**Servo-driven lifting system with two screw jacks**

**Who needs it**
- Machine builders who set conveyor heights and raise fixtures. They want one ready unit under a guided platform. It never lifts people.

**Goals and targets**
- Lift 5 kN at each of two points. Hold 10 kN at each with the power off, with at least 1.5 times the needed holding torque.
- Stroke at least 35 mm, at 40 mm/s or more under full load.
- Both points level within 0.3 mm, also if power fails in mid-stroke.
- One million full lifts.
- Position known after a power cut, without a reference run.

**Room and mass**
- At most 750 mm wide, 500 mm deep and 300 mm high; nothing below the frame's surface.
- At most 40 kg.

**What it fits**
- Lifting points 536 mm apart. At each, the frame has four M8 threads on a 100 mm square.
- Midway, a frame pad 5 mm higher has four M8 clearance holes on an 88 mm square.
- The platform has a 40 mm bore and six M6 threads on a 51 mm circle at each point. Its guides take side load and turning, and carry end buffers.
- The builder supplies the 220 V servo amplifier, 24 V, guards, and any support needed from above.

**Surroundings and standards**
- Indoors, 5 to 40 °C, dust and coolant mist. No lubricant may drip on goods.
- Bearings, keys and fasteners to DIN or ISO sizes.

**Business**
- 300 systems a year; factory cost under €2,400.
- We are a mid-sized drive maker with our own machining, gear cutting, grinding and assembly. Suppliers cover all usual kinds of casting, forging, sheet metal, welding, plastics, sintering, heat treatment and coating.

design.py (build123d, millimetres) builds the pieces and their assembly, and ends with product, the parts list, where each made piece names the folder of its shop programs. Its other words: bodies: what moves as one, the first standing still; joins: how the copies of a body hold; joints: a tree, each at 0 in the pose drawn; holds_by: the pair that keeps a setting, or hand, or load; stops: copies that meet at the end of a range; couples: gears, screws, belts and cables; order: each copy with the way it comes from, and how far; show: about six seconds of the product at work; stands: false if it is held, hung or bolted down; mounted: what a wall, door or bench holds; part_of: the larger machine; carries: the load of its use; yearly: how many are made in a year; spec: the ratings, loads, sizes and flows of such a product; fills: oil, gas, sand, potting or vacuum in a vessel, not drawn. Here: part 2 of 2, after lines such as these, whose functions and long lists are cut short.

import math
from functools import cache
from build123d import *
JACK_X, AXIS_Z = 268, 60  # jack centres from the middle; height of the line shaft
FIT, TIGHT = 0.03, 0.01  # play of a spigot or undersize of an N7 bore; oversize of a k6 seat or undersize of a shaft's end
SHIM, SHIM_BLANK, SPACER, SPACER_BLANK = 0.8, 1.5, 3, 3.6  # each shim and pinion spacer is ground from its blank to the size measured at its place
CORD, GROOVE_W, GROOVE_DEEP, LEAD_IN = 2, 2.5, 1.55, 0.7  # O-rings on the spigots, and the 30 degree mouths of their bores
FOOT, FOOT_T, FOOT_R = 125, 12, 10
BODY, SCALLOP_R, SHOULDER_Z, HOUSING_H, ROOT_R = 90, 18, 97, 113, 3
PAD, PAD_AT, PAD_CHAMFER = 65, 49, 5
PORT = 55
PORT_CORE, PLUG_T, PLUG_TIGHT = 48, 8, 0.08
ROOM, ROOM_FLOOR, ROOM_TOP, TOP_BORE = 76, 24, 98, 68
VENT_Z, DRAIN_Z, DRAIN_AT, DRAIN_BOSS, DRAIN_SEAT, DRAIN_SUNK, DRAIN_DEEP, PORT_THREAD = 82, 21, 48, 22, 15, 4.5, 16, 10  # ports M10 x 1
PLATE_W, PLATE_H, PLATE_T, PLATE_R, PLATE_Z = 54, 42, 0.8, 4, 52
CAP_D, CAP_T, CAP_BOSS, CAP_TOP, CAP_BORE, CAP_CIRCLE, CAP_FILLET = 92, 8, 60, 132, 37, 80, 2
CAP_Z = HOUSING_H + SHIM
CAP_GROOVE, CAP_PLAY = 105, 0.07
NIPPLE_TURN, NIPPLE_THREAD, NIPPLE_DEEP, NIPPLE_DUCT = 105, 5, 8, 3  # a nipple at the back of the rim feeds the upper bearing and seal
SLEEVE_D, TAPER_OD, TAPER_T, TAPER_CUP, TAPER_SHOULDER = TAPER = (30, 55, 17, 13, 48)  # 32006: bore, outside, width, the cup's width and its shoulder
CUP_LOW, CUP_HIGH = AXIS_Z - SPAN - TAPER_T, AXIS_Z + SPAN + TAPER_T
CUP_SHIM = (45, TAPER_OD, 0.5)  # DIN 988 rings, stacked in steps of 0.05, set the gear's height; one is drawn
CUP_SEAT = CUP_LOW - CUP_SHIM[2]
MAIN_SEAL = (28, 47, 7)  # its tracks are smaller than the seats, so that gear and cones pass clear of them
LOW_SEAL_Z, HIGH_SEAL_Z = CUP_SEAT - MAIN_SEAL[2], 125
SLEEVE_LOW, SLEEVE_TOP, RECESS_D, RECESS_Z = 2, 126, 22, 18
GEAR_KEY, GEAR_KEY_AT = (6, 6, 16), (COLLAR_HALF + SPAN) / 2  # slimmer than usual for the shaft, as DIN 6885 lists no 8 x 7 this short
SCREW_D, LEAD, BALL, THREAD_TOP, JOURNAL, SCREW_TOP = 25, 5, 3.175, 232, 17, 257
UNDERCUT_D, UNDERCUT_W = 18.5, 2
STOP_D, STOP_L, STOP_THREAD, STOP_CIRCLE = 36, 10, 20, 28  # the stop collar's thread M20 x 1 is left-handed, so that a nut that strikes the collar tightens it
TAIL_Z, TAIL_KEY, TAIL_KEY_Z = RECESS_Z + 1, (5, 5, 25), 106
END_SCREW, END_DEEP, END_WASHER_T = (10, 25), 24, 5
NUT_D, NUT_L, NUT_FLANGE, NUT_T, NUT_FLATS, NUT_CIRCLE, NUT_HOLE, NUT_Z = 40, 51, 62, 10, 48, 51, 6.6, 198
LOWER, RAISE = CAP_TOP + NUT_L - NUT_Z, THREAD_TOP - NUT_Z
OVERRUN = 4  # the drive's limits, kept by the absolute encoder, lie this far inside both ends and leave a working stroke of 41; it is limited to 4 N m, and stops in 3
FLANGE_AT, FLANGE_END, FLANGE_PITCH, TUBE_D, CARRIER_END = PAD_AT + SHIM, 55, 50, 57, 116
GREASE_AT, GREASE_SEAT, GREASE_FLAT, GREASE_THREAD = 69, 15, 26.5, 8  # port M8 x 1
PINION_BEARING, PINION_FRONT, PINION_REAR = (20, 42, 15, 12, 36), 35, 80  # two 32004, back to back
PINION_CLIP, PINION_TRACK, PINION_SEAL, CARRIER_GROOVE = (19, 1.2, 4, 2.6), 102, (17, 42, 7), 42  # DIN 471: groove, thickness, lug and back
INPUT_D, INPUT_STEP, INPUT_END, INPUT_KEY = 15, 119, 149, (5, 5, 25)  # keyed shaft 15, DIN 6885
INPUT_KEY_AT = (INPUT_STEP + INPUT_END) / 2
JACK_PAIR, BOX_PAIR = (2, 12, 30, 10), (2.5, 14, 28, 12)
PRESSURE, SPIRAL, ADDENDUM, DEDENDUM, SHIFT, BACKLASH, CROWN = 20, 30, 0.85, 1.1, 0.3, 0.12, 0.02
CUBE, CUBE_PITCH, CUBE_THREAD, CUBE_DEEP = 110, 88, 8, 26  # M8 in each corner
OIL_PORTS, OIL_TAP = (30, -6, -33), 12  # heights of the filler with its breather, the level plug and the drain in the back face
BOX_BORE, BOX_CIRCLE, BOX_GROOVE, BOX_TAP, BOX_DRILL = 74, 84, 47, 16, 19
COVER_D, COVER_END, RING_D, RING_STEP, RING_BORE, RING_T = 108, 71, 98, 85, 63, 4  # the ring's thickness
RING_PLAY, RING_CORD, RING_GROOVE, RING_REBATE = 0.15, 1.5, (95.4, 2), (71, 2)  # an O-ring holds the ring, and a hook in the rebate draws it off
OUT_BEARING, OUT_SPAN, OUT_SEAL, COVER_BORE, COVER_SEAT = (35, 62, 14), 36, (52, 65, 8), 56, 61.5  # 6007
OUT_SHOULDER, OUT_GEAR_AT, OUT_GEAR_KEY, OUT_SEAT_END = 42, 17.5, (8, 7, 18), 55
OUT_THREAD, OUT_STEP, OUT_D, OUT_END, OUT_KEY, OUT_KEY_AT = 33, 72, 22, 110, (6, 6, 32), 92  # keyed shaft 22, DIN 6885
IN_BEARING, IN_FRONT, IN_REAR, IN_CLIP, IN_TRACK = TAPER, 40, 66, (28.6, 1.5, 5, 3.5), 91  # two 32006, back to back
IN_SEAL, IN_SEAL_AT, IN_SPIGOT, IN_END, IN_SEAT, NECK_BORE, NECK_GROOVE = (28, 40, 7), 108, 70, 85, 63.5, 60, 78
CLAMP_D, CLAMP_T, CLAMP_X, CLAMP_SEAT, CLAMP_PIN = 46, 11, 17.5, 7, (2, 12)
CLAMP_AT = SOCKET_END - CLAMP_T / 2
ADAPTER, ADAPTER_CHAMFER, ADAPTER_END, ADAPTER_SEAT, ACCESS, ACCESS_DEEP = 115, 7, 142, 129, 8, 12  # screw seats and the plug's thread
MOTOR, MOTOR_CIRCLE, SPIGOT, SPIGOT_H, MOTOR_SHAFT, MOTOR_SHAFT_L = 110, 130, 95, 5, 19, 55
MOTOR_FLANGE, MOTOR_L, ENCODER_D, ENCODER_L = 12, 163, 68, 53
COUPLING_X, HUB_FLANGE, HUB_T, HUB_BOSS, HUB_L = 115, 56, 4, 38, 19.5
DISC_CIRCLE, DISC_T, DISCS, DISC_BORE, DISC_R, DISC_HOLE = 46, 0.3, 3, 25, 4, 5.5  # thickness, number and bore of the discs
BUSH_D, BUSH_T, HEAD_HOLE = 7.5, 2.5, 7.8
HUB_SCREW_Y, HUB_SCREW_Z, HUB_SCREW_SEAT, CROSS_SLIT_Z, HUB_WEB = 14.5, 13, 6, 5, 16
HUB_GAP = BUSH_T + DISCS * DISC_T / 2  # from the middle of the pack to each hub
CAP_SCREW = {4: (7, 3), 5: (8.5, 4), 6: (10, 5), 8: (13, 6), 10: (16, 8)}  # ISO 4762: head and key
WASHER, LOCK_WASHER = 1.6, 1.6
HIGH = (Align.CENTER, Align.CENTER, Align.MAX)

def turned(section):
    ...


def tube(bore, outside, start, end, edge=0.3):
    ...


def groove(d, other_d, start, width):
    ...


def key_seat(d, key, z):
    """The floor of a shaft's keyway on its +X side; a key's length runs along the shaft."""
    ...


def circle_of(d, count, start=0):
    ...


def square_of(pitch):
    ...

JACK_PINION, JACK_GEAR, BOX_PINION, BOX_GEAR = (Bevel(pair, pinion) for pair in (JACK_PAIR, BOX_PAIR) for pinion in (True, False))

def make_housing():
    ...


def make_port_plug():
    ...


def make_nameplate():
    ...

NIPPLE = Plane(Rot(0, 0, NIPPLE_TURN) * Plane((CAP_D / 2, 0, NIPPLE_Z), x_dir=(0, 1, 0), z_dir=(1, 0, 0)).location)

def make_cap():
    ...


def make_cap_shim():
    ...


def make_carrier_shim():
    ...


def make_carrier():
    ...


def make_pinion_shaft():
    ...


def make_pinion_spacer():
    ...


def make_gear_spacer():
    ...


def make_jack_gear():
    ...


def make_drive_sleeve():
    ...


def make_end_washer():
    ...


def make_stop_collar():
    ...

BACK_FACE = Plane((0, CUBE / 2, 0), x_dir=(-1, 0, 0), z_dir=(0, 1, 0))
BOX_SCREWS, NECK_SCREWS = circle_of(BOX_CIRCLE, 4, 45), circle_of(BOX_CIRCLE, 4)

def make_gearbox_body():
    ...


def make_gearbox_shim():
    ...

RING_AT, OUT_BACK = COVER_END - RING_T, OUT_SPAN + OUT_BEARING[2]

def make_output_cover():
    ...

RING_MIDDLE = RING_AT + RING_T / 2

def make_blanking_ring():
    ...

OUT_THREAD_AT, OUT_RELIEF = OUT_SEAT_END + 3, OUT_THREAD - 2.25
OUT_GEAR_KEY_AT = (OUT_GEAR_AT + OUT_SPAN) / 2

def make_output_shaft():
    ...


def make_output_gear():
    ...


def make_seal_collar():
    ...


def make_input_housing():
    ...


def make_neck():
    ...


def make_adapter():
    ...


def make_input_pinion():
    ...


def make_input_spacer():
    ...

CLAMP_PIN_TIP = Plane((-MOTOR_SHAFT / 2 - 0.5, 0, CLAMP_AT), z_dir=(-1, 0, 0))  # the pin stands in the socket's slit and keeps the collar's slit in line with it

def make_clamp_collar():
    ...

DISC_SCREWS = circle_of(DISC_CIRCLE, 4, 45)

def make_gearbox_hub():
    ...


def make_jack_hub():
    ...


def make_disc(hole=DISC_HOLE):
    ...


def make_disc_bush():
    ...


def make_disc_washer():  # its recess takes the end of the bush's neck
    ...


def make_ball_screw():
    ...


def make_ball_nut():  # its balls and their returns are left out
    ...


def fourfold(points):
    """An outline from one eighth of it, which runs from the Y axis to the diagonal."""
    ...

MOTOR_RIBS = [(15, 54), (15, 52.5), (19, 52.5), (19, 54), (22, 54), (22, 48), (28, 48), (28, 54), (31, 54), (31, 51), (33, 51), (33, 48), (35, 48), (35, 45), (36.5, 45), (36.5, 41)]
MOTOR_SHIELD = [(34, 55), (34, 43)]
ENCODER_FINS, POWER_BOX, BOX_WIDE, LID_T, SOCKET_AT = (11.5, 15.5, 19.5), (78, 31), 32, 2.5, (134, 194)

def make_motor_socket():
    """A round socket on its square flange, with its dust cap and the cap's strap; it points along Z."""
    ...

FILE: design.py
@cache
def make_motor():
    """The flange's face lies on z = 0, the body runs up Z, and the sockets face -X."""
    with BuildPart() as motor:
        with BuildSketch():
            RectangleRounded(MOTOR, MOTOR, 9)
            with Locations(*circle_of(MOTOR_CIRCLE, 4, 45)):
                Circle(4.5, mode=Mode.SUBTRACT)
        extrude(amount=MOTOR_FLANGE)
        Cylinder((SPIGOT - FIT) / 2, SPIGOT_H, align=HIGH)
        for outline, start, end in ((MOTOR_RIBS, MOTOR_FLANGE, MOTOR_L - MOTOR_FLANGE), (MOTOR_SHIELD, MOTOR_L - MOTOR_FLANGE, MOTOR_L)):
            with BuildSketch(Plane.XY.offset(start)):
                Polygon(*fourfold(outline)[::-1], align=None)
            extrude(amount=end - start)
        with BuildSketch(Plane.XY.offset(MOTOR_L)):
            RectangleRounded(60, 60, 3)
        extrude(amount=3)
        with BuildSketch(Plane.XY.offset(MOTOR_L)):
            Circle(ENCODER_D / 2)
            for turn in (0, 90):
                with Locations(Rot(0, 0, turn)):
                    Rectangle(16, ENCODER_D)
                    with Locations(*[(side * x, 0) for x in ENCODER_FINS for side in (1, -1)]):
                        Rectangle(1.6, ENCODER_D)
        extrude(amount=ENCODER_L)
        with Locations(*[(x, y, MOTOR_L) for x, y in circle_of(112, 4, 60)], *[(x, y, MOTOR_L + 3) for x, y in square_of(52)]):  # sunk screws
            Cylinder(3, 1, align=HIGH, mode=Mode.SUBTRACT)
            Cylinder(1.5, 3, align=HIGH, mode=Mode.SUBTRACT)
        for reach, long, z in ((*POWER_BOX, SOCKET_AT[0]), (44, 2 * (MOTOR_L + ENCODER_L - SOCKET_AT[1]), SOCKET_AT[1])):
            with Locations((-reach / 2, 0, z)):
                Box(reach, BOX_WIDE, long)
            add(Plane((-reach, 0, z), x_dir=(0, 0, 1), z_dir=(-1, 0, 0)).location * make_motor_socket())
        with BuildSketch(Plane((LID_T - POWER_BOX[0], 0, SOCKET_AT[0]), x_dir=(0, 0, 1), z_dir=(1, 0, 0))):  # seam of the power socket's lid
            Rectangle(POWER_BOX[1], BOX_WIDE)
            Rectangle(POWER_BOX[1] - 1.5, BOX_WIDE - 1.5, mode=Mode.SUBTRACT)
        extrude(amount=0.6, mode=Mode.SUBTRACT)
        Cylinder(MOTOR_SHAFT / 2 + 0.1, 2 * MOTOR_SHAFT_L, mode=Mode.SUBTRACT)
    return motor.part


def make_motor_shaft():
    return turned([(0, -MOTOR_SHAFT_L), (MOTOR_SHAFT - TIGHT, -MOTOR_SHAFT_L, 0.7), (MOTOR_SHAFT - TIGHT, MOTOR_SHAFT_L - 0.1), (0, MOTOR_SHAFT_L - 0.1)])


@cache
def make_screw(d, length):
    head, key = CAP_SCREW[d]
    with BuildPart() as screw:
        add(turned([(0, -length), (d, -length, 0.5), (d, 0), (head, 0), (head, d, d / 10), (0, d)]))
        with BuildSketch(Plane.XY.offset(d)):
            RegularPolygon(key / 2, 6, major_radius=False)
        extrude(amount=-0.55 * d, mode=Mode.SUBTRACT)
    return screw.part


def make_set_screw(d, length):
    with BuildPart() as screw:
        add(turned([(0, -length), (d, -length, 0.6), (d, 0), (0, 0)]))
        with BuildSketch():
            RegularPolygon(d / 4, 6, major_radius=False)
        extrude(amount=-0.39 * d, mode=Mode.SUBTRACT)
    return screw.part


@cache
def make_washer(bore, outside, thickness):
    return groove(bore, outside, 0, thickness)


@cache
def make_lock_washer():
    with BuildPart() as washer:
        add(make_washer(6.1, 9.9, LOCK_WASHER))
        with Locations(Location((4, 0, 0), (30, 0, 0))):
            Box(4, 0.3, 6, mode=Mode.SUBTRACT)
    return washer.part


@cache
def make_key(width, height, length):
    with BuildPart() as key:
        with BuildSketch():
            SlotOverall(length, width)
        extrude(amount=height)
        chamfer(key.edges().filter_by(Plane.XY), 0.3)
    return key.part


def ball_track(bore, outside, width, play=0):
    return Pos(0, 0, width / 2) * Torus((bore + outside) / 4, 0.15 * (outside - bore) + play, mode=Mode.PRIVATE)


@cache
def make_inner_ring(bore, outside, width):
    with BuildPart() as inner:
        add(turned(tube(bore, bore + 0.32 * (outside - bore), 0, width, 0.5)))
        add(ball_track(bore, outside, width, 0.05), mode=Mode.SUBTRACT)
    return inner.part


@cache
def make_outer_ring(bore, outside, width):
    """An open bearing, through which oil passes; its balls and cage are drawn as a plain round band"""
    with BuildPart() as outer:
        add([turned(tube(outside - 0.3 * (outside - bore), outside, 0, width, 0.5)), ball_track(bore, outside, width)])
    return outer.part


def raceway(bearing, z):
    """The diameter of a cup's raceway at z from its back."""
    return bearing[0] + (bearing[1] - bearing[0]) * (0.57 + 0.3 * z / bearing[3])


@cache
def make_taper_cup(bearing):
    _, outside, _, cup, _ = bearing
    return turned([(raceway(bearing, 0), 0), (outside, 0, 0.6), (outside, cup), (raceway(bearing, cup), cup)])


@cache
def make_taper_cone(bearing):
    """The inner ring, with its rollers and cage drawn as a plain cone"""
    bore, outside, width, cup, _ = bearing
    nose, rib = (bore + share * (outside - bore) for share in (0.24, 0.52))
    rollers = [(raceway(bearing, z) - 0.14, z) for z in (2, cup + 0.4)]
    return turned([(bore, 0), (nose, 0), (nose, 2), *rollers, (rib, cup + 1.5), (rib, width), (bore, width, 0.6)])


@cache
def make_seal(shaft, outside, width):
    """A lip seal: the air side lies on z = 0."""
    return turned([(shaft + 2.5, 0), (outside, 0, 0.5), (outside, width, 0.5), (outside - 3, width), (outside - 3, 2), (shaft + 4, 2), (shaft + 5, width - 0.5), (shaft + 3, width - 0.5), (shaft, 0.7 * width), (shaft + 2.5, 2)])


@cache
def make_o_ring(bore, cord=CORD):
    """Stretched onto the floor of its groove; the bore squeezes it, but it is drawn round"""
    with BuildPart() as ring:
        Torus(bore / 2 + cord / 2, cord / 2)
    return ring.part


@cache
def make_circlip(floor, thickness, lug, back):
    with BuildPart() as clip:
        with BuildSketch():
            with Locations((0, 0.2 * back)):
                Circle(floor / 2 + 0.8 * back)
            Rectangle(12, floor, align=(Align.CENTER, Align.MAX))
            Circle(floor / 2 + lug, mode=Mode.INTERSECT)
            Circle(floor / 2, mode=Mode.SUBTRACT)
            Rectangle(4, floor, align=(Align.CENTER, Align.MAX), mode=Mode.SUBTRACT)
            with Locations(*[(x, 0.7 - (floor + lug) / 2) for x in (4, -4)]):
                Circle(1, mode=Mode.SUBTRACT)
        extrude(amount=thickness)
    return clip.part


def make_pin(d, length):
    return turned([(0, 0), (d, 0, 0.2), (d, length, 0.2), (0, length)])


def make_fitting(thread, length, flats, hex_h, head):
    """A brass fitting: a thread under z = 0, a hexagon, and a turned head."""
    with BuildPart() as fitting:
        with BuildSketch():
            RegularPolygon(flats / 2, 6, major_radius=False)
        extrude(amount=hex_h)
        add(turned([(0, 0), (flats * 1.16, 0, 0.8), (flats * 1.16, hex_h, 0.8), (0, hex_h)]), mode=Mode.INTERSECT)
        add(turned([(3, -length), (thread, -length, 0.6), (thread, 0), (9, 0), (9, hex_h)] + head + [(0, hex_h / 2), (3, hex_h / 2)]))
    return fitting.part


def make_breather():
    return make_fitting(PORT_THREAD, 8, 12, 7, [(9, 8), (12, 8, 0.5), (12, 14.5, 0.8), (0, 14.5)])


def make_grease_fitting():  # its ball and spring are left out
    with BuildPart() as fitting:
        add(make_fitting(GREASE_THREAD, 5, 11, 5, [(10, 5), (10, 8.5, 0.4), (7, 8.5), (6, 7.5), (0, 7.5)]))
        with Locations(Location((0, 0, 7.5), (0, 0, 45))):
            Box(6, 1.2, 2, mode=Mode.SUBTRACT)
    return fitting.part


def make_cap_nipple():  # its ball and spring are left out
    with BuildPart() as nipple:
        with BuildSketch():
            RegularPolygon(3.5, 6, major_radius=False)
        extrude(amount=3)
        add(turned([(2.5, -5.5), (NIPPLE_THREAD, -5.5, 0.5), (NIPPLE_THREAD, 3), (4.9, 5.8), (6.5, 6.8), (6.5, 7.9), (3.2, 10.5), (0, 10.5), (0, 0), (2.5, 0)]))
    return nipple.part


def make_drain_plug():
    with BuildPart() as plug:
        add(turned([(0, -8), (PORT_THREAD, -8, 0.7), (PORT_THREAD, 0), (14, 0), (14, 3, 0.5), (0, 3)]))
        with BuildSketch(Plane.XY.offset(3)):
            RegularPolygon(2.5, 6, major_radius=False)
        extrude(amount=-5, mode=Mode.SUBTRACT)
    return plug.part


# ---------------------------------------------------------------- assembly

def frame(origin, z, x):
    return Plane(origin, x_dir=x, z_dir=z).location


def up(z):
    return Pos(0, 0, z)


def down(z):
    return Pos(0, 0, z) * Rot(180, 0, 0)


def each(frames, *places):
    return [f * p for f in frames for p in places]


def ring(points, z):
    return [Pos(x, y, z) for x, y in points]


def copies(piece, frames, *places):
    return [place * piece for place in each(frames, *places or [Pos()])]


JACKS = [Pos(-JACK_X, 0, 0), Pos(JACK_X, 0, 0) * Rot(0, 0, 180)]
CAPS = [Pos(side * JACK_X, 0, 0) for side in (-1, 1)]  # both nipples face the back
PINIONS = each(JACKS, frame((0, 0, AXIS_Z), (1, 0, 0), (0, 0, 1)))
CARRIERS = [PINIONS[0], PINIONS[1] * Rot(0, 0, 180)]  # both grease fittings face the front
GEARS = [JACKS[0] * down(AXIS_Z), JACKS[1] * up(AXIS_Z)]  # under one pinion and over the other, so that both nuts rise together
OUTER_PADS = each(JACKS, frame((-PAD_AT, 0, 0), (-1, 0, 0), (0, -1, 0)))
FILLER, *OIL_PLUGS = [up(AXIS_Z) * BACK_FACE.location * Pos(0, z) for z in OIL_PORTS]
PLUGS = each(OUTER_PADS, Pos(0, DRAIN_Z, -DRAIN_SUNK)) + OIL_PLUGS
OUTPUTS = [frame((0, 0, AXIS_Z), (side, 0, 0), (0, 0, 1)) for side in (-1, 1)]
INPUT = [frame((0, 0, AXIS_Z), (0, -1, 0), (1, 0, 0))]
OIL_WAY_DOWN = Rot(0, 0, -90)
PACKS = each(OUTPUTS, up(COUPLING_X))
HUBS = each(PACKS, frame((0, 0, -HUB_GAP), (0, 0, -1), (1, 0, 0)), up(HUB_GAP))  # on each side the gearbox's, then the jack's
BUSHES = each(HUBS, *[place * down(0) for place in ring(DISC_SCREWS[::2], 0)])
JACK_SCREWS = each(JACKS, *ring(circle_of(CAP_CIRCLE, 6), CAP_Z + CAP_T), *each([JACKS[0].inverse() * PINIONS[0]], *ring(square_of(FLANGE_PITCH), FLANGE_END)))
MOTOR_SCREWS = each(INPUT, *ring(circle_of(MOTOR_CIRCLE, 4, 45), ADAPTER_END + MOTOR_FLANGE))

if __name__ == "__main__":
    assembly = Compound(children=[
        *copies(make_housing(), JACKS),  # Housing
        *copies(make_port_plug(), JACKS, *[frame((0, side * (PAD_AT - PLUG_T), AXIS_Z), (0, side, 0), (1, 0, 0)) for side in (1, -1)]),  # Port plug
        *copies(make_nameplate(), OUTER_PADS, Pos(0, PLATE_Z)),  # Nameplate
        *copies(make_breather(), each(OUTER_PADS, Pos(0, VENT_Z)) + [FILLER]),  # Breather
        *copies(make_washer(10.2, 14, 1), PLUGS),  # Sealing ring
        *copies(make_drain_plug(), PLUGS, up(1)),  # Drain plug
        *copies(make_cap(), CAPS),  # Cap
        *copies(make_cap_nipple(), CAPS, NIPPLE.location),  # Cap nipple
        *copies(make_cap_shim(), JACKS, up(HOUSING_H)),  # Cap shim
        *copies(make_o_ring(TOP_BORE - 2 * GROOVE_DEEP), JACKS, up(CAP_GROOVE)),  # Cap O-ring
        *copies(make_seal(*MAIN_SEAL), JACKS, up(LOW_SEAL_Z), down(HIGH_SEAL_Z)),  # Sleeve seal
        *copies(make_washer(*CUP_SHIM), JACKS, up(CUP_SEAT)),  # Cup shim
        *copies(make_taper_cup(TAPER), JACKS, up(CUP_LOW), down(CUP_HIGH)),  # Taper cup
        *copies(make_taper_cone(TAPER), JACKS, up(CUP_LOW), down(CUP_HIGH)),  # Taper cone
        *copies(make_drive_sleeve(), JACKS, Rot(0, 0, 180)),  # Drive sleeve
        *copies(make_jack_gear(), GEARS),  # Jack gear
        *copies(make_key(*GEAR_KEY), GEARS, key_seat(SLEEVE_D, GEAR_KEY, GEAR_KEY_AT).location),  # Gear key
        *copies(make_gear_spacer(), GEARS, down(0)),  # Gear spacer
        *copies(make_ball_screw(), JACKS),  # Ball screw
        *copies(make_ball_nut(), JACKS, up(NUT_Z)),  # Ball nut
        *copies(make_stop_collar(), JACKS),  # Stop collar
        *copies(make_key(*TAIL_KEY), JACKS, Rot(0, 0, 180) * key_seat(JOURNAL, TAIL_KEY, TAIL_KEY_Z).location),  # Screw key
        *copies(make_end_washer(), JACKS),  # End washer
        *copies(make_screw(*END_SCREW), JACKS, down(RECESS_Z - END_WASHER_T)),  # End screw
        *copies(make_carrier(), CARRIERS),  # Carrier
        *copies(make_carrier_shim(), CARRIERS, up(PAD_AT)),  # Carrier shim
        *copies(make_o_ring(PORT - 2 * GROOVE_DEEP), CARRIERS, up(CARRIER_GROOVE)),  # Carrier O-ring
        *copies(make_grease_fitting(), CARRIERS, frame((0, GREASE_FLAT, GREASE_AT), (0, 1, 0), (0, 0, 1))),  # Grease fitting
        *copies(make_taper_cup(PINION_BEARING), PINIONS, down(PINION_FRONT + PINION_BEARING[2]), up(PINION_REAR)),  # Pinion bearing outer
        *copies(make_taper_cone(PINION_BEARING), PINIONS, down(PINION_FRONT + PINION_BEARING[2]), up(PINION_REAR)),  # Pinion bearing inner
        *copies(make_pinion_shaft(), PINIONS),  # Pinion shaft
        *copies(make_pinion_spacer(), PINIONS),  # Pinion spacer
        *copies(make_circlip(*PINION_CLIP), PINIONS, up(PINION_REAR + PINION_BEARING[2] + SPACER)),  # Pinion circlip
        *copies(make_seal(*PINION_SEAL), PINIONS, down(CARRIER_END)),  # Pinion seal
        *copies(make_key(*INPUT_KEY), PINIONS, key_seat(INPUT_D, INPUT_KEY, INPUT_KEY_AT).location),  # Pinion key
        *copies(make_washer(6.4, 12, WASHER), JACK_SCREWS),  # Washer
        *copies(make_lock_washer(), JACK_SCREWS, up(WASHER)),  # Lock washer
        *copies(make_screw(6, 20), JACK_SCREWS, up(WASHER + LOCK_WASHER)),  # Jack screw
        up(AXIS_Z) * make_gearbox_body(),  # Gearbox body
        *copies(make_gearbox_shim(), OUTPUTS + INPUT, up(CUBE / 2)),  # Gearbox shim
        *copies(make_o_ring(BOX_BORE - 2 * GROOVE_DEEP), OUTPUTS + INPUT, up(BOX_GROOVE)),  # Gearbox O-ring
        *copies(make_output_cover(), OUTPUTS),  # Output cover
        *copies(make_blanking_ring(), OUTPUTS),  # Blanking ring
        *copies(make_o_ring(RING_GROOVE[0], RING_CORD), OUTPUTS, up(RING_MIDDLE)),  # Blanking O-ring
        *copies(make_seal(*OUT_SEAL), OUTPUTS, down(RING_AT)),  # Output seal
        *copies(make_outer_ring(*OUT_BEARING), OUTPUTS, up(OUT_SPAN)),  # Output bearing outer
        *copies(make_inner_ring(*OUT_BEARING), OUTPUTS, up(OUT_SPAN)),  # Output bearing inner
        *copies(make_seal_collar(), OUTPUTS),  # Seal collar
        OUTPUTS[1] * make_output_shaft(),  # Output shaft
        OUTPUTS[1] * make_output_gear(),  # Output gear
        OUTPUTS[1] * key_seat(OUT_BEARING[0], OUT_GEAR_KEY, OUT_GEAR_KEY_AT).location * make_key(*OUT_GEAR_KEY),  # Output gear key
        *copies(make_key(*OUT_KEY), OUTPUTS, key_seat(OUT_D, OUT_KEY, OUT_KEY_AT).location),  # Output key
        *copies(make_screw(5, 20), each(OUTPUTS, *ring(BOX_SCREWS, COVER_SEAT)) + each(INPUT, *ring(BOX_SCREWS, IN_SEAT))),  # Cover screw
        *copies(make_input_housing(), INPUT, OIL_WAY_DOWN),  # Input housing
        *copies(make_taper_cup(IN_BEARING), INPUT, down(IN_FRONT + IN_BEARING[2]), up(IN_REAR)),  # Input bearing outer
        *copies(make_taper_cone(IN_BEARING), INPUT, down(IN_FRONT + IN_BEARING[2]), up(IN_REAR)),  # Input bearing inner
        *copies(make_input_pinion(), INPUT),  # Input pinion
        *copies(make_input_spacer(), INPUT),  # Input spacer
        *copies(make_circlip(*IN_CLIP), INPUT, up(IN_REAR + IN_BEARING[2] + SPACER)),  # Input circlip
        *copies(make_seal(*IN_SEAL), INPUT, down(IN_SEAL_AT)),  # Input seal
        *copies(make_o_ring(IN_SPIGOT - 2 * GROOVE_DEEP), INPUT, up(NECK_GROOVE)),  # Neck O-ring
        *copies(make_neck(), INPUT),  # Neck
        *copies(make_adapter(), INPUT),  # Adapter
        *copies(make_screw(5, 70), INPUT, *ring(NECK_SCREWS, ADAPTER_SEAT)),  # Neck screw
        *copies(make_clamp_collar(), INPUT),  # Clamp collar
        *copies(make_pin(*CLAMP_PIN), INPUT, CLAMP_PIN_TIP.location),  # Clamp pin
        *copies(make_screw(5, 16), INPUT, frame((CLAMP_X, CLAMP_SEAT, CLAMP_AT), (0, 1, 0), (1, 0, 0))),  # Clamp screw
        *copies(make_set_screw(ACCESS, ACCESS), INPUT, frame((CLAMP_X, ADAPTER / 2, CLAMP_AT), (0, 1, 0), (1, 0, 0))),  # Access plug
        *copies(make_motor(), INPUT, up(ADAPTER_END)),  # Motor
        *copies(make_motor_shaft(), INPUT, up(ADAPTER_END)),  # Motor shaft
        *copies(make_washer(8.4, 16, WASHER), MOTOR_SCREWS),  # Motor washer
        *copies(make_screw(8, 30), MOTOR_SCREWS, up(WASHER)),  # Motor screw
        *copies(make_gearbox_hub(), HUBS[::2]),  # Gearbox hub
        *copies(make_jack_hub(), HUBS[1::2]),  # Jack hub
        *copies(make_disc(), PACKS, *[up((k - DISCS / 2) * DISC_T) for k in range(DISCS)]),  # Disc
        *copies(make_disc_bush(), BUSHES),  # Disc bush
        *copies(make_disc_washer(), BUSHES, up(2 * HUB_GAP - BUSH_T)),  # Disc washer
        *copies(make_screw(4, 10), BUSHES, up(2 * HUB_GAP)),  # Disc screw
        *copies(make_screw(4, 12), HUBS, *[frame((HUB_SCREW_SEAT, side * HUB_SCREW_Y, HUB_SCREW_Z), (1, 0, 0), (0, 0, 1)) for side in (1, -1)]),  # Hub screw
    ])


def named(piece, *numbers):
    return [f"{piece}-{n}" for n in numbers or [1]]


def of(k, piece, count=1):
    """The copies of a piece that belong to side k: 0 is the left, 1 the right."""
    return named(piece, *range(k * count + 1, (k + 1) * count + 1))


def put(pieces, way, travel=40, **more):
    return {"put": pieces, "from": way, "travel": travel, **more}


def made(name, material, finish, **more):
    return {name: {"folder": name.lower().replace(" ", "_"), "material": material, "finish": finish, **more}}


def bought(name, what, material=None, finish="steel", **more):
    return {name: {"bought": what, **({"material": material} if material else {}), "finish": finish, **more}}


def thread(male, d, pitch, start, end):
    return {"male": male, "d": d, "pitch": pitch, "from": [0, 0, start], "to": [0, 0, end]}


UP, DOWN, FRONT, BACK, LEFT, RIGHT = [0, 0, 1], [0, 0, -1], [0, -1, 0], [0, 1, 0], [-1, 0, 0], [1, 0, 0]
SIDES = (("left", LEFT, RIGHT), ("right", RIGHT, LEFT))  # name, outward, inward


def spiral_lead(wheel):
    """The lead on which a pinion turns itself into mesh; only the shaft turns, but the order turns its housing with it"""
    return -math.pi * wheel.at(wheel.heel, 0)[0] * 0.9 / math.tan(math.radians(SPIRAL)) / math.cos(wheel.cone)


def jack_steps(k):
    side, outward, inward = SIDES[k]
    one, two = (lambda piece: of(k, piece)), (lambda piece, n: [of(k, piece, 2)[n]])
    gear_side, spacer_side = (UP, DOWN) if k else (DOWN, UP)
    fasten = lambda part, way: [put(of(k, piece, 10)[part], way, 30) for piece in ("Washer", "Lock washer", "Jack screw")]
    return [
        {"group": f"{side} pinion", "steps": [{"put": one("Pinion shaft")}, put(two("Pinion bearing inner", 0), inward, 120)]},
        {"group": f"{side} carrier", "steps": [
            {"put": one("Carrier")}, put(two("Pinion bearing outer", 0), outward, 20), put(two("Pinion bearing outer", 1), inward), put([f"@{side} pinion"], outward, 120),
            put(two("Pinion bearing inner", 1), inward, 75), put(one("Pinion spacer"), inward, 60), put(one("Pinion circlip"), inward, 55), put(one("Pinion seal"), inward, 45), put(one("Pinion key"), UP, 10),
            put(one("Carrier shim"), outward), put(one("Carrier O-ring"), outward), put(one("Grease fitting"), FRONT, 15)]},
        {"group": f"{side} sleeve", "steps": [
            {"put": one("Drive sleeve")}, put(one("Gear key"), inward, 10), put(one("Jack gear"), gear_side, 70), put(one("Gear spacer"), spacer_side, 70),
            put(two("Taper cone", 0), DOWN), put(two("Taper cone", 1), UP)]},
        {"group": f"{side} cap", "steps": [
            {"put": one("Cap")}, put(two("Sleeve seal", 1), DOWN), put(two("Taper cup", 1), DOWN, 20), put(one("Cap shim"), DOWN, 25), put(one("Cap O-ring"), DOWN, 20),
            put(one("Cap nipple"), list(NIPPLE.z_dir), 10)]},
        {"group": f"{side} screw", "steps": [{"put": one("Ball screw") + one("Ball nut")}, put(one("Screw key"), outward, 10), put(one("Stop collar"), UP, 30)]},
        {"group": f"{side} jack", "steps": [
            {"put": one("Housing")}, put(two("Port plug", 0), FRONT if k else BACK, 15), put(two("Port plug", 1), BACK if k else FRONT, 15),
            put(one("Cup shim"), UP, 105), put(two("Taper cup", 0), UP, 105), put([f"@{side} sleeve"], UP, 115), put([f"@{side} cap"], UP), *fasten(slice(6), UP), put(two("Sleeve seal", 0), DOWN, 15),
            put([f"@{side} carrier"], inward, 35, lead=spiral_lead(JACK_PINION), at=[0, 0, AXIS_Z]), *fasten(slice(6, 10), inward),
            put([f"@{side} screw"], UP, 120), put(one("End washer"), DOWN, 20), put(one("End screw"), DOWN),
            put(one("Sealing ring"), outward, 20), put(one("Drain plug"), outward, 25), put(one("Breather"), outward, 15), put(one("Nameplate"), outward, 20)]}]


def coupling_steps(k):
    side, outward, inward = SIDES[k]
    bushes, washers, screws = (of(k, piece, 4) for piece in ("Disc bush", "Disc washer", "Disc screw"))
    return {"group": f"{side} coupling", "steps": [
        {"put": of(k, "Gearbox hub")}, put(bushes[:2], outward, 10), *[put([disc], outward, 10) for disc in of(k, "Disc", DISCS)], put(washers[:2], outward, 10), put(screws[:2], outward, 15),
        put(bushes[2:], outward, 10), put(of(k, "Jack hub"), outward, 10), put(washers[2:], inward, 30), put(screws[2:], inward, 30), put(of(k, "Hub screw", 4), UP, 25)]}


def output_steps(k):
    side, outward, inward = SIDES[k]
    return [
        {"group": f"{side} cover", "steps": [{"put": of(k, "Output cover")}, put(of(k, "Output seal"), outward, 15), put(of(k, "Gearbox shim"), inward, 25), put(of(k, "Gearbox O-ring"), inward, 20)]},
        put([f"@{side} cover"], outward, 80), put(of(k, "Cover screw", 4), outward, 30), put(of(k, "Seal collar"), outward, 65),
        {"group": f"{side} ring", "steps": [{"put": of(k, "Blanking ring")}, put(of(k, "Blanking O-ring"), inward, 10)]}, put([f"@{side} ring"], outward, 45), put(of(k, "Output key"), UP, 10)]


# Shims and spacers are measured on a trial fit and then ground, and clamp screws go in loose and are tightened once their shafts are in
# The nuts are levelled by meshing one jack's pinion a tooth further on, which moves its nut by 0.17
ORDER = [
    {"put": named("Gearbox body")}, put(named("Sealing ring", 3, 4), BACK, 10), put(named("Drain plug", 3, 4), BACK, 15), put(named("Breather", 3), BACK, 15),
    {"group": "output", "steps": [
        {"put": named("Output shaft")}, put(named("Output gear key"), UP, 10), put(named("Output gear"), RIGHT, 100),
        *[put(of(k, "Output bearing outer") + of(k, "Output bearing inner"), outward, 80) for k, (_, outward, _) in enumerate(SIDES)]]},
    put(["@output"], RIGHT, 170), *output_steps(0), *output_steps(1),
    {"group": "input pinion", "steps": [{"put": named("Input pinion")}, put(named("Input bearing inner", 1), FRONT, 100)]},
    {"group": "input", "steps": [
        {"put": named("Input housing")}, put(named("Input bearing outer", 1), BACK, 20), put(named("Input bearing outer", 2), FRONT, 25), put(["@input pinion"], BACK, 100),
        put(named("Input bearing inner", 2), FRONT, 75), put(named("Input spacer"), FRONT, 60), put(named("Input circlip"), FRONT, 55), put(named("Gearbox shim", 3), BACK), put(named("Gearbox O-ring", 3), BACK)]},
    put(["@input"], FRONT, 35, lead=spiral_lead(BOX_PINION), at=[0, 0, AXIS_Z]), put(of(2, "Cover screw", 4), FRONT, 30),
    put(named("Neck O-ring"), FRONT, 65), {"group": "neck", "steps": [{"put": named("Neck")}, put(named("Input seal"), BACK)]}, put(["@neck"], FRONT, 70),
    put(named("Adapter"), FRONT, 20), put(of(0, "Neck screw", 4), FRONT, 85),
    {"group": "clamp", "steps": [{"put": named("Clamp collar")}, put(named("Clamp pin"), LEFT, 15), put(named("Clamp screw"), UP, 30)]}, put(["@clamp"], FRONT, 20),
    put(named("Motor") + named("Motor shaft"), FRONT, 60), put(of(0, "Motor washer", 4), FRONT, 10), put(of(0, "Motor screw", 4), FRONT, 35), put(named("Access plug"), UP, 15),
    *[step for k, (side, outward, _) in enumerate(SIDES) for step in (coupling_steps(k), put([f"@{side} coupling"], outward, 25), *jack_steps(k), put([f"@{side} jack"], outward, 25))]]

BLUE, CASE_STEEL, ALUMINIUM, SATIN, BLACK = "#3f7ff0 paint", "case-hardening steel 20MnCr5", "aluminium 6061-T6", "aluminium", "blackened steel"
MOTOR_UNIT = "AC servo motor 110 flange, 220 V 1.2 kW, 4 N m, 3000 rpm, multi-turn absolute encoder, thermal protector, holding brake 24 V 8 N m"
SCREW_UNIT = "ball screw and nut 25 x 5, rolled C7, 16.9 kN, ends machined to order"
seal = lambda name, size: bought(name, "rotary shaft seal {} x {} x {}, type A, nbr".format(*size), "rubber NBR", "black rubber")
o_ring = lambda name, bore, cord=CORD: bought(name, f"ORING {bore}x{cord}", "rubber NBR", "black rubber")
key = lambda name, size: bought(name, "parallel key DIN6885 A {} x {} x {}, steel C45".format(*size), "steel C45")
circlip = lambda name, shaft, size: bought(name, f"shaft circlip DIN 471 {shaft} x {size[1]}, groove {size[0]} x {size[1] + 0.1:g}", "spring steel", BLACK, flexible=True)
taper = lambda name, number, size, grams: bought(name, "taper roller bearing {}, {} x {} x {}".format(number, *size), "bearing steel 100Cr6", grams=grams)
MOTOR_RATIO, JACK_RATIO = BOX_PAIR[1] / BOX_PAIR[2], JACK_PAIR[1] / JACK_PAIR[2]
PER_MM = 360 / (LEAD * MOTOR_RATIO * JACK_RATIO)  # degrees of the motor
both = lambda piece, count=1: of(0, piece, 2 * count)

product = {
    "name": "Servo-driven lifting system with two bevel-gear ball screw jacks",
    "yearly": 300,
    "part_of": "guided lifting platform",
    "stands": False,
    "mounted": both("Housing") + named("Gearbox body"),  # the feet are bolted to the host's frame, the gearbox to a 5 mm pad on it
    "pieces": {
        **made("Housing", "ductile iron", BLUE), **made("Cap", "ductile iron", BLUE), **made("Carrier", "ductile iron", BLUE),
        **made("Port plug", "mild steel S235", BLUE), **made("Nameplate", "aluminium 5052-H32", SATIN),
        **made("Cap shim", "steel DC01", "steel"), **made("Carrier shim", "steel DC01", "steel"), **made("Gearbox shim", "stainless steel 430", "stainless steel"),
        **made("Drive sleeve", "alloy steel 42CrMo4", "steel"), **made("Jack gear", CASE_STEEL, "steel"), **made("Pinion shaft", CASE_STEEL, "steel"),
        **made("Gear spacer", "steel C45", "steel"), **made("Pinion spacer", "steel C45", "steel"), **made("Input spacer", "steel C45", "steel"), **made("End washer", "alloy steel 42CrMo4", "steel"),
        **made("Stop collar", "alloy steel 42CrMo4", BLACK, threads=[thread(False, STOP_THREAD, 1, THREAD_TOP, THREAD_TOP + STOP_L)]),
        **made("Gearbox body", ALUMINIUM, SATIN), **made("Output cover", ALUMINIUM, SATIN), **made("Input housing", ALUMINIUM, SATIN), **made("Neck", ALUMINIUM, SATIN),
        **made("Blanking ring", ALUMINIUM, "#3a3a3e paint"), **made("Adapter", ALUMINIUM, "#505054 paint"),
        **made("Output shaft", "alloy steel 42CrMo4", "nickel", threads=[thread(True, OUT_THREAD, 1.5, side * OUT_THREAD_AT, side * OUT_STEP) for side in (1, -1)]),
        **made("Seal collar", "alloy steel 42CrMo4", "nickel", threads=[thread(False, OUT_THREAD, 1.5, OUT_THREAD_AT, COVER_END)]),
        **made("Output gear", CASE_STEEL, "steel"), **made("Input pinion", CASE_STEEL, "steel"), **made("Clamp collar", "steel C45", BLACK),
        **made("Gearbox hub", "steel C45", BLACK), **made("Jack hub", "steel C45", BLACK),
        **made("Disc", "stainless spring steel 301", "stainless steel"), **made("Disc bush", "alloy steel 42CrMo4", "nickel"), **made("Disc washer", "alloy steel 42CrMo4", "nickel"),
        **bought("Motor", MOTOR_UNIT, "aluminium and steel", "#58585c paint", grams=6900), **bought("Motor shaft", MOTOR_UNIT, "steel C45", grams=245),
        **bought("Ball screw", SCREW_UNIT, "bearing steel", "bright steel", threads=[thread(True, SCREW_D, LEAD, SLEEVE_TOP, THREAD_TOP), thread(True, STOP_THREAD, 1, THREAD_TOP + UNDERCUT_W, THREAD_TOP + STOP_L), thread(False, END_SCREW[0], 1.5, TAIL_Z, TAIL_Z + END_DEEP)]),
        **bought("Ball nut", SCREW_UNIT, "bearing steel", "bright steel", threads=[thread(False, SCREW_D, LEAD, -NUT_L, 0)]),
        **taper("Taper cup", 32006, TAPER, 56), **taper("Taper cone", 32006, TAPER, 114), **taper("Input bearing outer", 32006, IN_BEARING, 56), **taper("Input bearing inner", 32006, IN_BEARING, 114),
        **taper("Pinion bearing outer", 32004, PINION_BEARING, 36), **taper("Pinion bearing inner", 32004, PINION_BEARING, 62),
        **bought("Output bearing outer", "BEARING 6007"), **bought("Output bearing inner", "BEARING 6007"),
        **seal("Sleeve seal", MAIN_SEAL), **seal("Pinion seal", PINION_SEAL), **seal("Output seal", OUT_SEAL), **seal("Input seal", IN_SEAL),
        **key("Gear key", GEAR_KEY), **key("Screw key", TAIL_KEY), **key("Pinion key", INPUT_KEY), **key("Output key", OUT_KEY), **key("Output gear key", OUT_GEAR_KEY),
        **circlip("Pinion circlip", PINION_BEARING[0], PINION_CLIP), **circlip("Input circlip", IN_BEARING[0], IN_CLIP),
        **o_ring("Cap O-ring", 64), **o_ring("Carrier O-ring", 51), **o_ring("Gearbox O-ring", 70), **o_ring("Neck O-ring", 66), **o_ring("Blanking O-ring", 95, RING_CORD),
        **bought("Breather", "breather plug M10x1, brass, hexagon 12", "brass", "brass", threads=[thread(True, PORT_THREAD, 1, 0, -8)]),
        **bought("Grease fitting", "flush grease nipple M8x1, brass, hexagon 11", "brass", "brass", threads=[thread(True, GREASE_THREAD, 1, 0, -5)]),
        **bought("Cap nipple", "grease nipple M5, DIN 71412 A, straight", "zinc steel", "zinc steel", threads=[thread(True, NIPPLE_THREAD, 0.8, 0, -5.5)]),
        **bought("Drain plug", "screw plug DIN908 M10x1, steel, hexagon socket 5", "mild steel S235", "zinc steel", threads=[thread(True, PORT_THREAD, 1, -1.5, -8)]),
        **bought("Sealing ring", "flat sealing ring DIN 7603 10 x 14 x 1, copper, for M10", "copper", "copper"),
        **bought("Lock washer", "spring lock washer M6, DIN 7980, square section, 6.1 x 9.9 x 1.6", "spring steel", "zinc steel"),
        **bought("Clamp pin", "ISO2338 2x12"), **bought("Washer", "ISO7089 M6", finish="zinc steel"), **bought("Motor washer", "ISO7089 M8", finish="zinc steel"),
        # End, clamp, disc and hub screws are class 12.9, the others 8.8; those without a lock washer, and the access plug, go in with medium thread locker
        **bought("Jack screw", "ISO4762 M6x20", finish="zinc steel"), **bought("End screw", "ISO4762 M10x25"), **bought("Cover screw", "ISO4762 M5x20"), **bought("Neck screw", "ISO4762 M5x70"),
        **bought("Clamp screw", "ISO4762 M5x16"), **bought("Motor screw", "ISO4762 M8x30", finish="zinc steel"), **bought("Disc screw", "ISO4762 M4x10"), **bought("Hub screw", "ISO4762 M4x12"),
        **bought("Access plug", "ISO4026 M8x8"), **bought("Cup shim", "shim ring DIN 988 45 x 55 x 0.5", "steel DC01"),
    },
    "bodies": {
        "frame": named("Gearbox body"),
        "rotor": [f"{piece}-1" for piece in ("Motor shaft", "Input pinion", "Input spacer", "Input circlip", "Clamp collar", "Clamp pin", "Clamp screw")] + both("Input bearing inner"),
        # The discs bend to take up an angle between the shafts, but turn here as one body with them
        "line shaft": named("Output shaft") + named("Output gear") + named("Output gear key") + both("Pinion bearing inner", 2) + both("Disc", DISCS)
        + [copy for piece in ("Disc bush", "Disc washer", "Disc screw", "Hub screw") for copy in both(piece, 4)]
        + [copy for piece in ("Output bearing inner", "Seal collar", "Output key", "Gearbox hub", "Jack hub", "Pinion shaft", "Pinion spacer", "Pinion circlip", "Pinion key") for copy in both(piece)],
        **{f"{side} screw": of(k, "Taper cone", 2) + [f"{piece}-{k + 1}" for piece in ("Drive sleeve", "Jack gear", "Gear key", "Gear spacer", "Ball screw", "Screw key", "End washer", "End screw", "Stop collar")] for k, (side, *_) in enumerate(SIDES)},
        **{f"{side} nut": of(k, "Ball nut") for k, (side, *_) in enumerate(SIDES)},
    },
    "joins": [
        *[[plug, f"Housing-{k + 1}", "press"] for k in (0, 1) for plug in of(k, "Port plug", 2)],  # pressed to a shoulder, with sealant
        *[[f"{a}-{n}", f"{b}-{n}", how] for n in (1, 2) for a, b, how in (
            ("Nameplate", "Housing", "glue"), ("Pinion seal", "Carrier", "press"), ("Output seal", "Output cover", "press"), ("Blanking O-ring", "Output cover", "press"), ("Jack hub", "Pinion shaft", "clamp"),
            ("Stop collar", "Ball screw", "glue"))],  # screwed on with thread locker
        *[[f"Sleeve seal-{2 * n - j}", f"{seat}-{n}", "press"] for n in (1, 2) for j, seat in enumerate(("Cap", "Housing"))],
        *[[hub, "Output shaft-1", "clamp"] for hub in both("Gearbox hub")],
        *[[collar, "Output shaft-1", "glue"] for collar in both("Seal collar")],  # screwed on with thread locker, which also keeps the oil from passing under it
        *[[cup, "Input housing-1", "press"] for cup in both("Input bearing outer")],
        ["Input seal-1", "Neck-1", "press"], ["Clamp pin-1", "Clamp collar-1", "press"], ["Clamp collar-1", "Input pinion-1", "clamp"], ["Input pinion-1", "Motor shaft-1", "clamp"],
    ],

    "joints": [
        {"name": "motor", "type": "hinge", "on": "frame", "moves": "rotor", "at": [0, 0, AXIS_Z], "axis": FRONT, "range": [LOWER * PER_MM, RAISE * PER_MM], "holds_by": ["Motor-1", "Motor shaft-1"]},  # the motor's spring-set brake
        {"name": "line shaft", "type": "hinge", "on": "frame", "moves": "line shaft", "at": [0, 0, AXIS_Z], "axis": RIGHT},
        *[{"name": f"{side} screw", "type": "hinge", "on": "frame", "moves": f"{side} screw", "at": [out[0] * JACK_X, 0, 0], "axis": UP} for side, out, _ in SIDES],
        # The host's platform keeps the nuts from turning, its guides carry the buffers, and the stop collars close the threads' upper ends; the range runs from end to end, overrun and all
        *[{"name": f"{side} lift", "type": "slide", "on": "frame", "moves": f"{side} nut", "at": [out[0] * JACK_X, 0, NUT_Z], "axis": UP, "range": [LOWER, RAISE]} for side, out, _ in SIDES],
    ],
    "couples": [
        {"follows": "line shaft", "drive": "motor", "ratio": -MOTOR_RATIO, "between": ["Output gear-1", "Input pinion-1"]},
        *[{"follows": f"{side} screw", "drive": "line shaft", "ratio": JACK_RATIO, "between": of(k, "Jack gear") + of(k, "Pinion shaft")} for k, (side, *_) in enumerate(SIDES)],
        *[{"follows": f"{side} lift", "drive": f"{side} screw", "ratio": -LEAD / 360, "between": of(k, "Ball nut") + of(k, "Ball screw")} for k, (side, *_) in enumerate(SIDES)],
    ],
    "stops": [{"joint": f"{side} lift", "at": end, "between": of(k, "Ball nut") + of(k, piece)} for k, (side, *_) in enumerate(SIDES) for end, piece in ((LOWER, "Cap"), (RAISE, "Stop collar"))],
    "order": ORDER,
    "carries": [{"on": [nut], "newtons": 10000} for nut in both("Ball nut")],  # held on the brake; each jack lifts 5000
    "fills": [{"in": "Housing-1", "of": "lithium grease", "litres": 0.17}, {"in": "Housing-2", "of": "lithium grease", "litres": 0.17}, {"in": "Gearbox body-1", "of": "synthetic gear oil ISO VG 150", "litres": 0.12}],
    "show": [{"move": {"motor": lift * PER_MM}, "seconds": seconds} for lift, seconds in ((RAISE - OVERRUN, 2.5), (LOWER + OVERRUN, 3), (0, 1))],
    "spec": {
        "mates": [[nut, "ball nut 25"] for nut in both("Ball nut")],
        "work": [{"drive": "motor", "by": "motor", "out": f"{side} lift", "travel": RAISE - LOWER, "newtons": 5000, "rated": 4000} for side, *_ in SIDES],
        "loads": [{"joint": "motor", "newton_metres": 4}],
        "volts": 220, "watts": 1200, "size": [2 * JACK_X + FOOT, None, SCREW_TOP],
    },
}
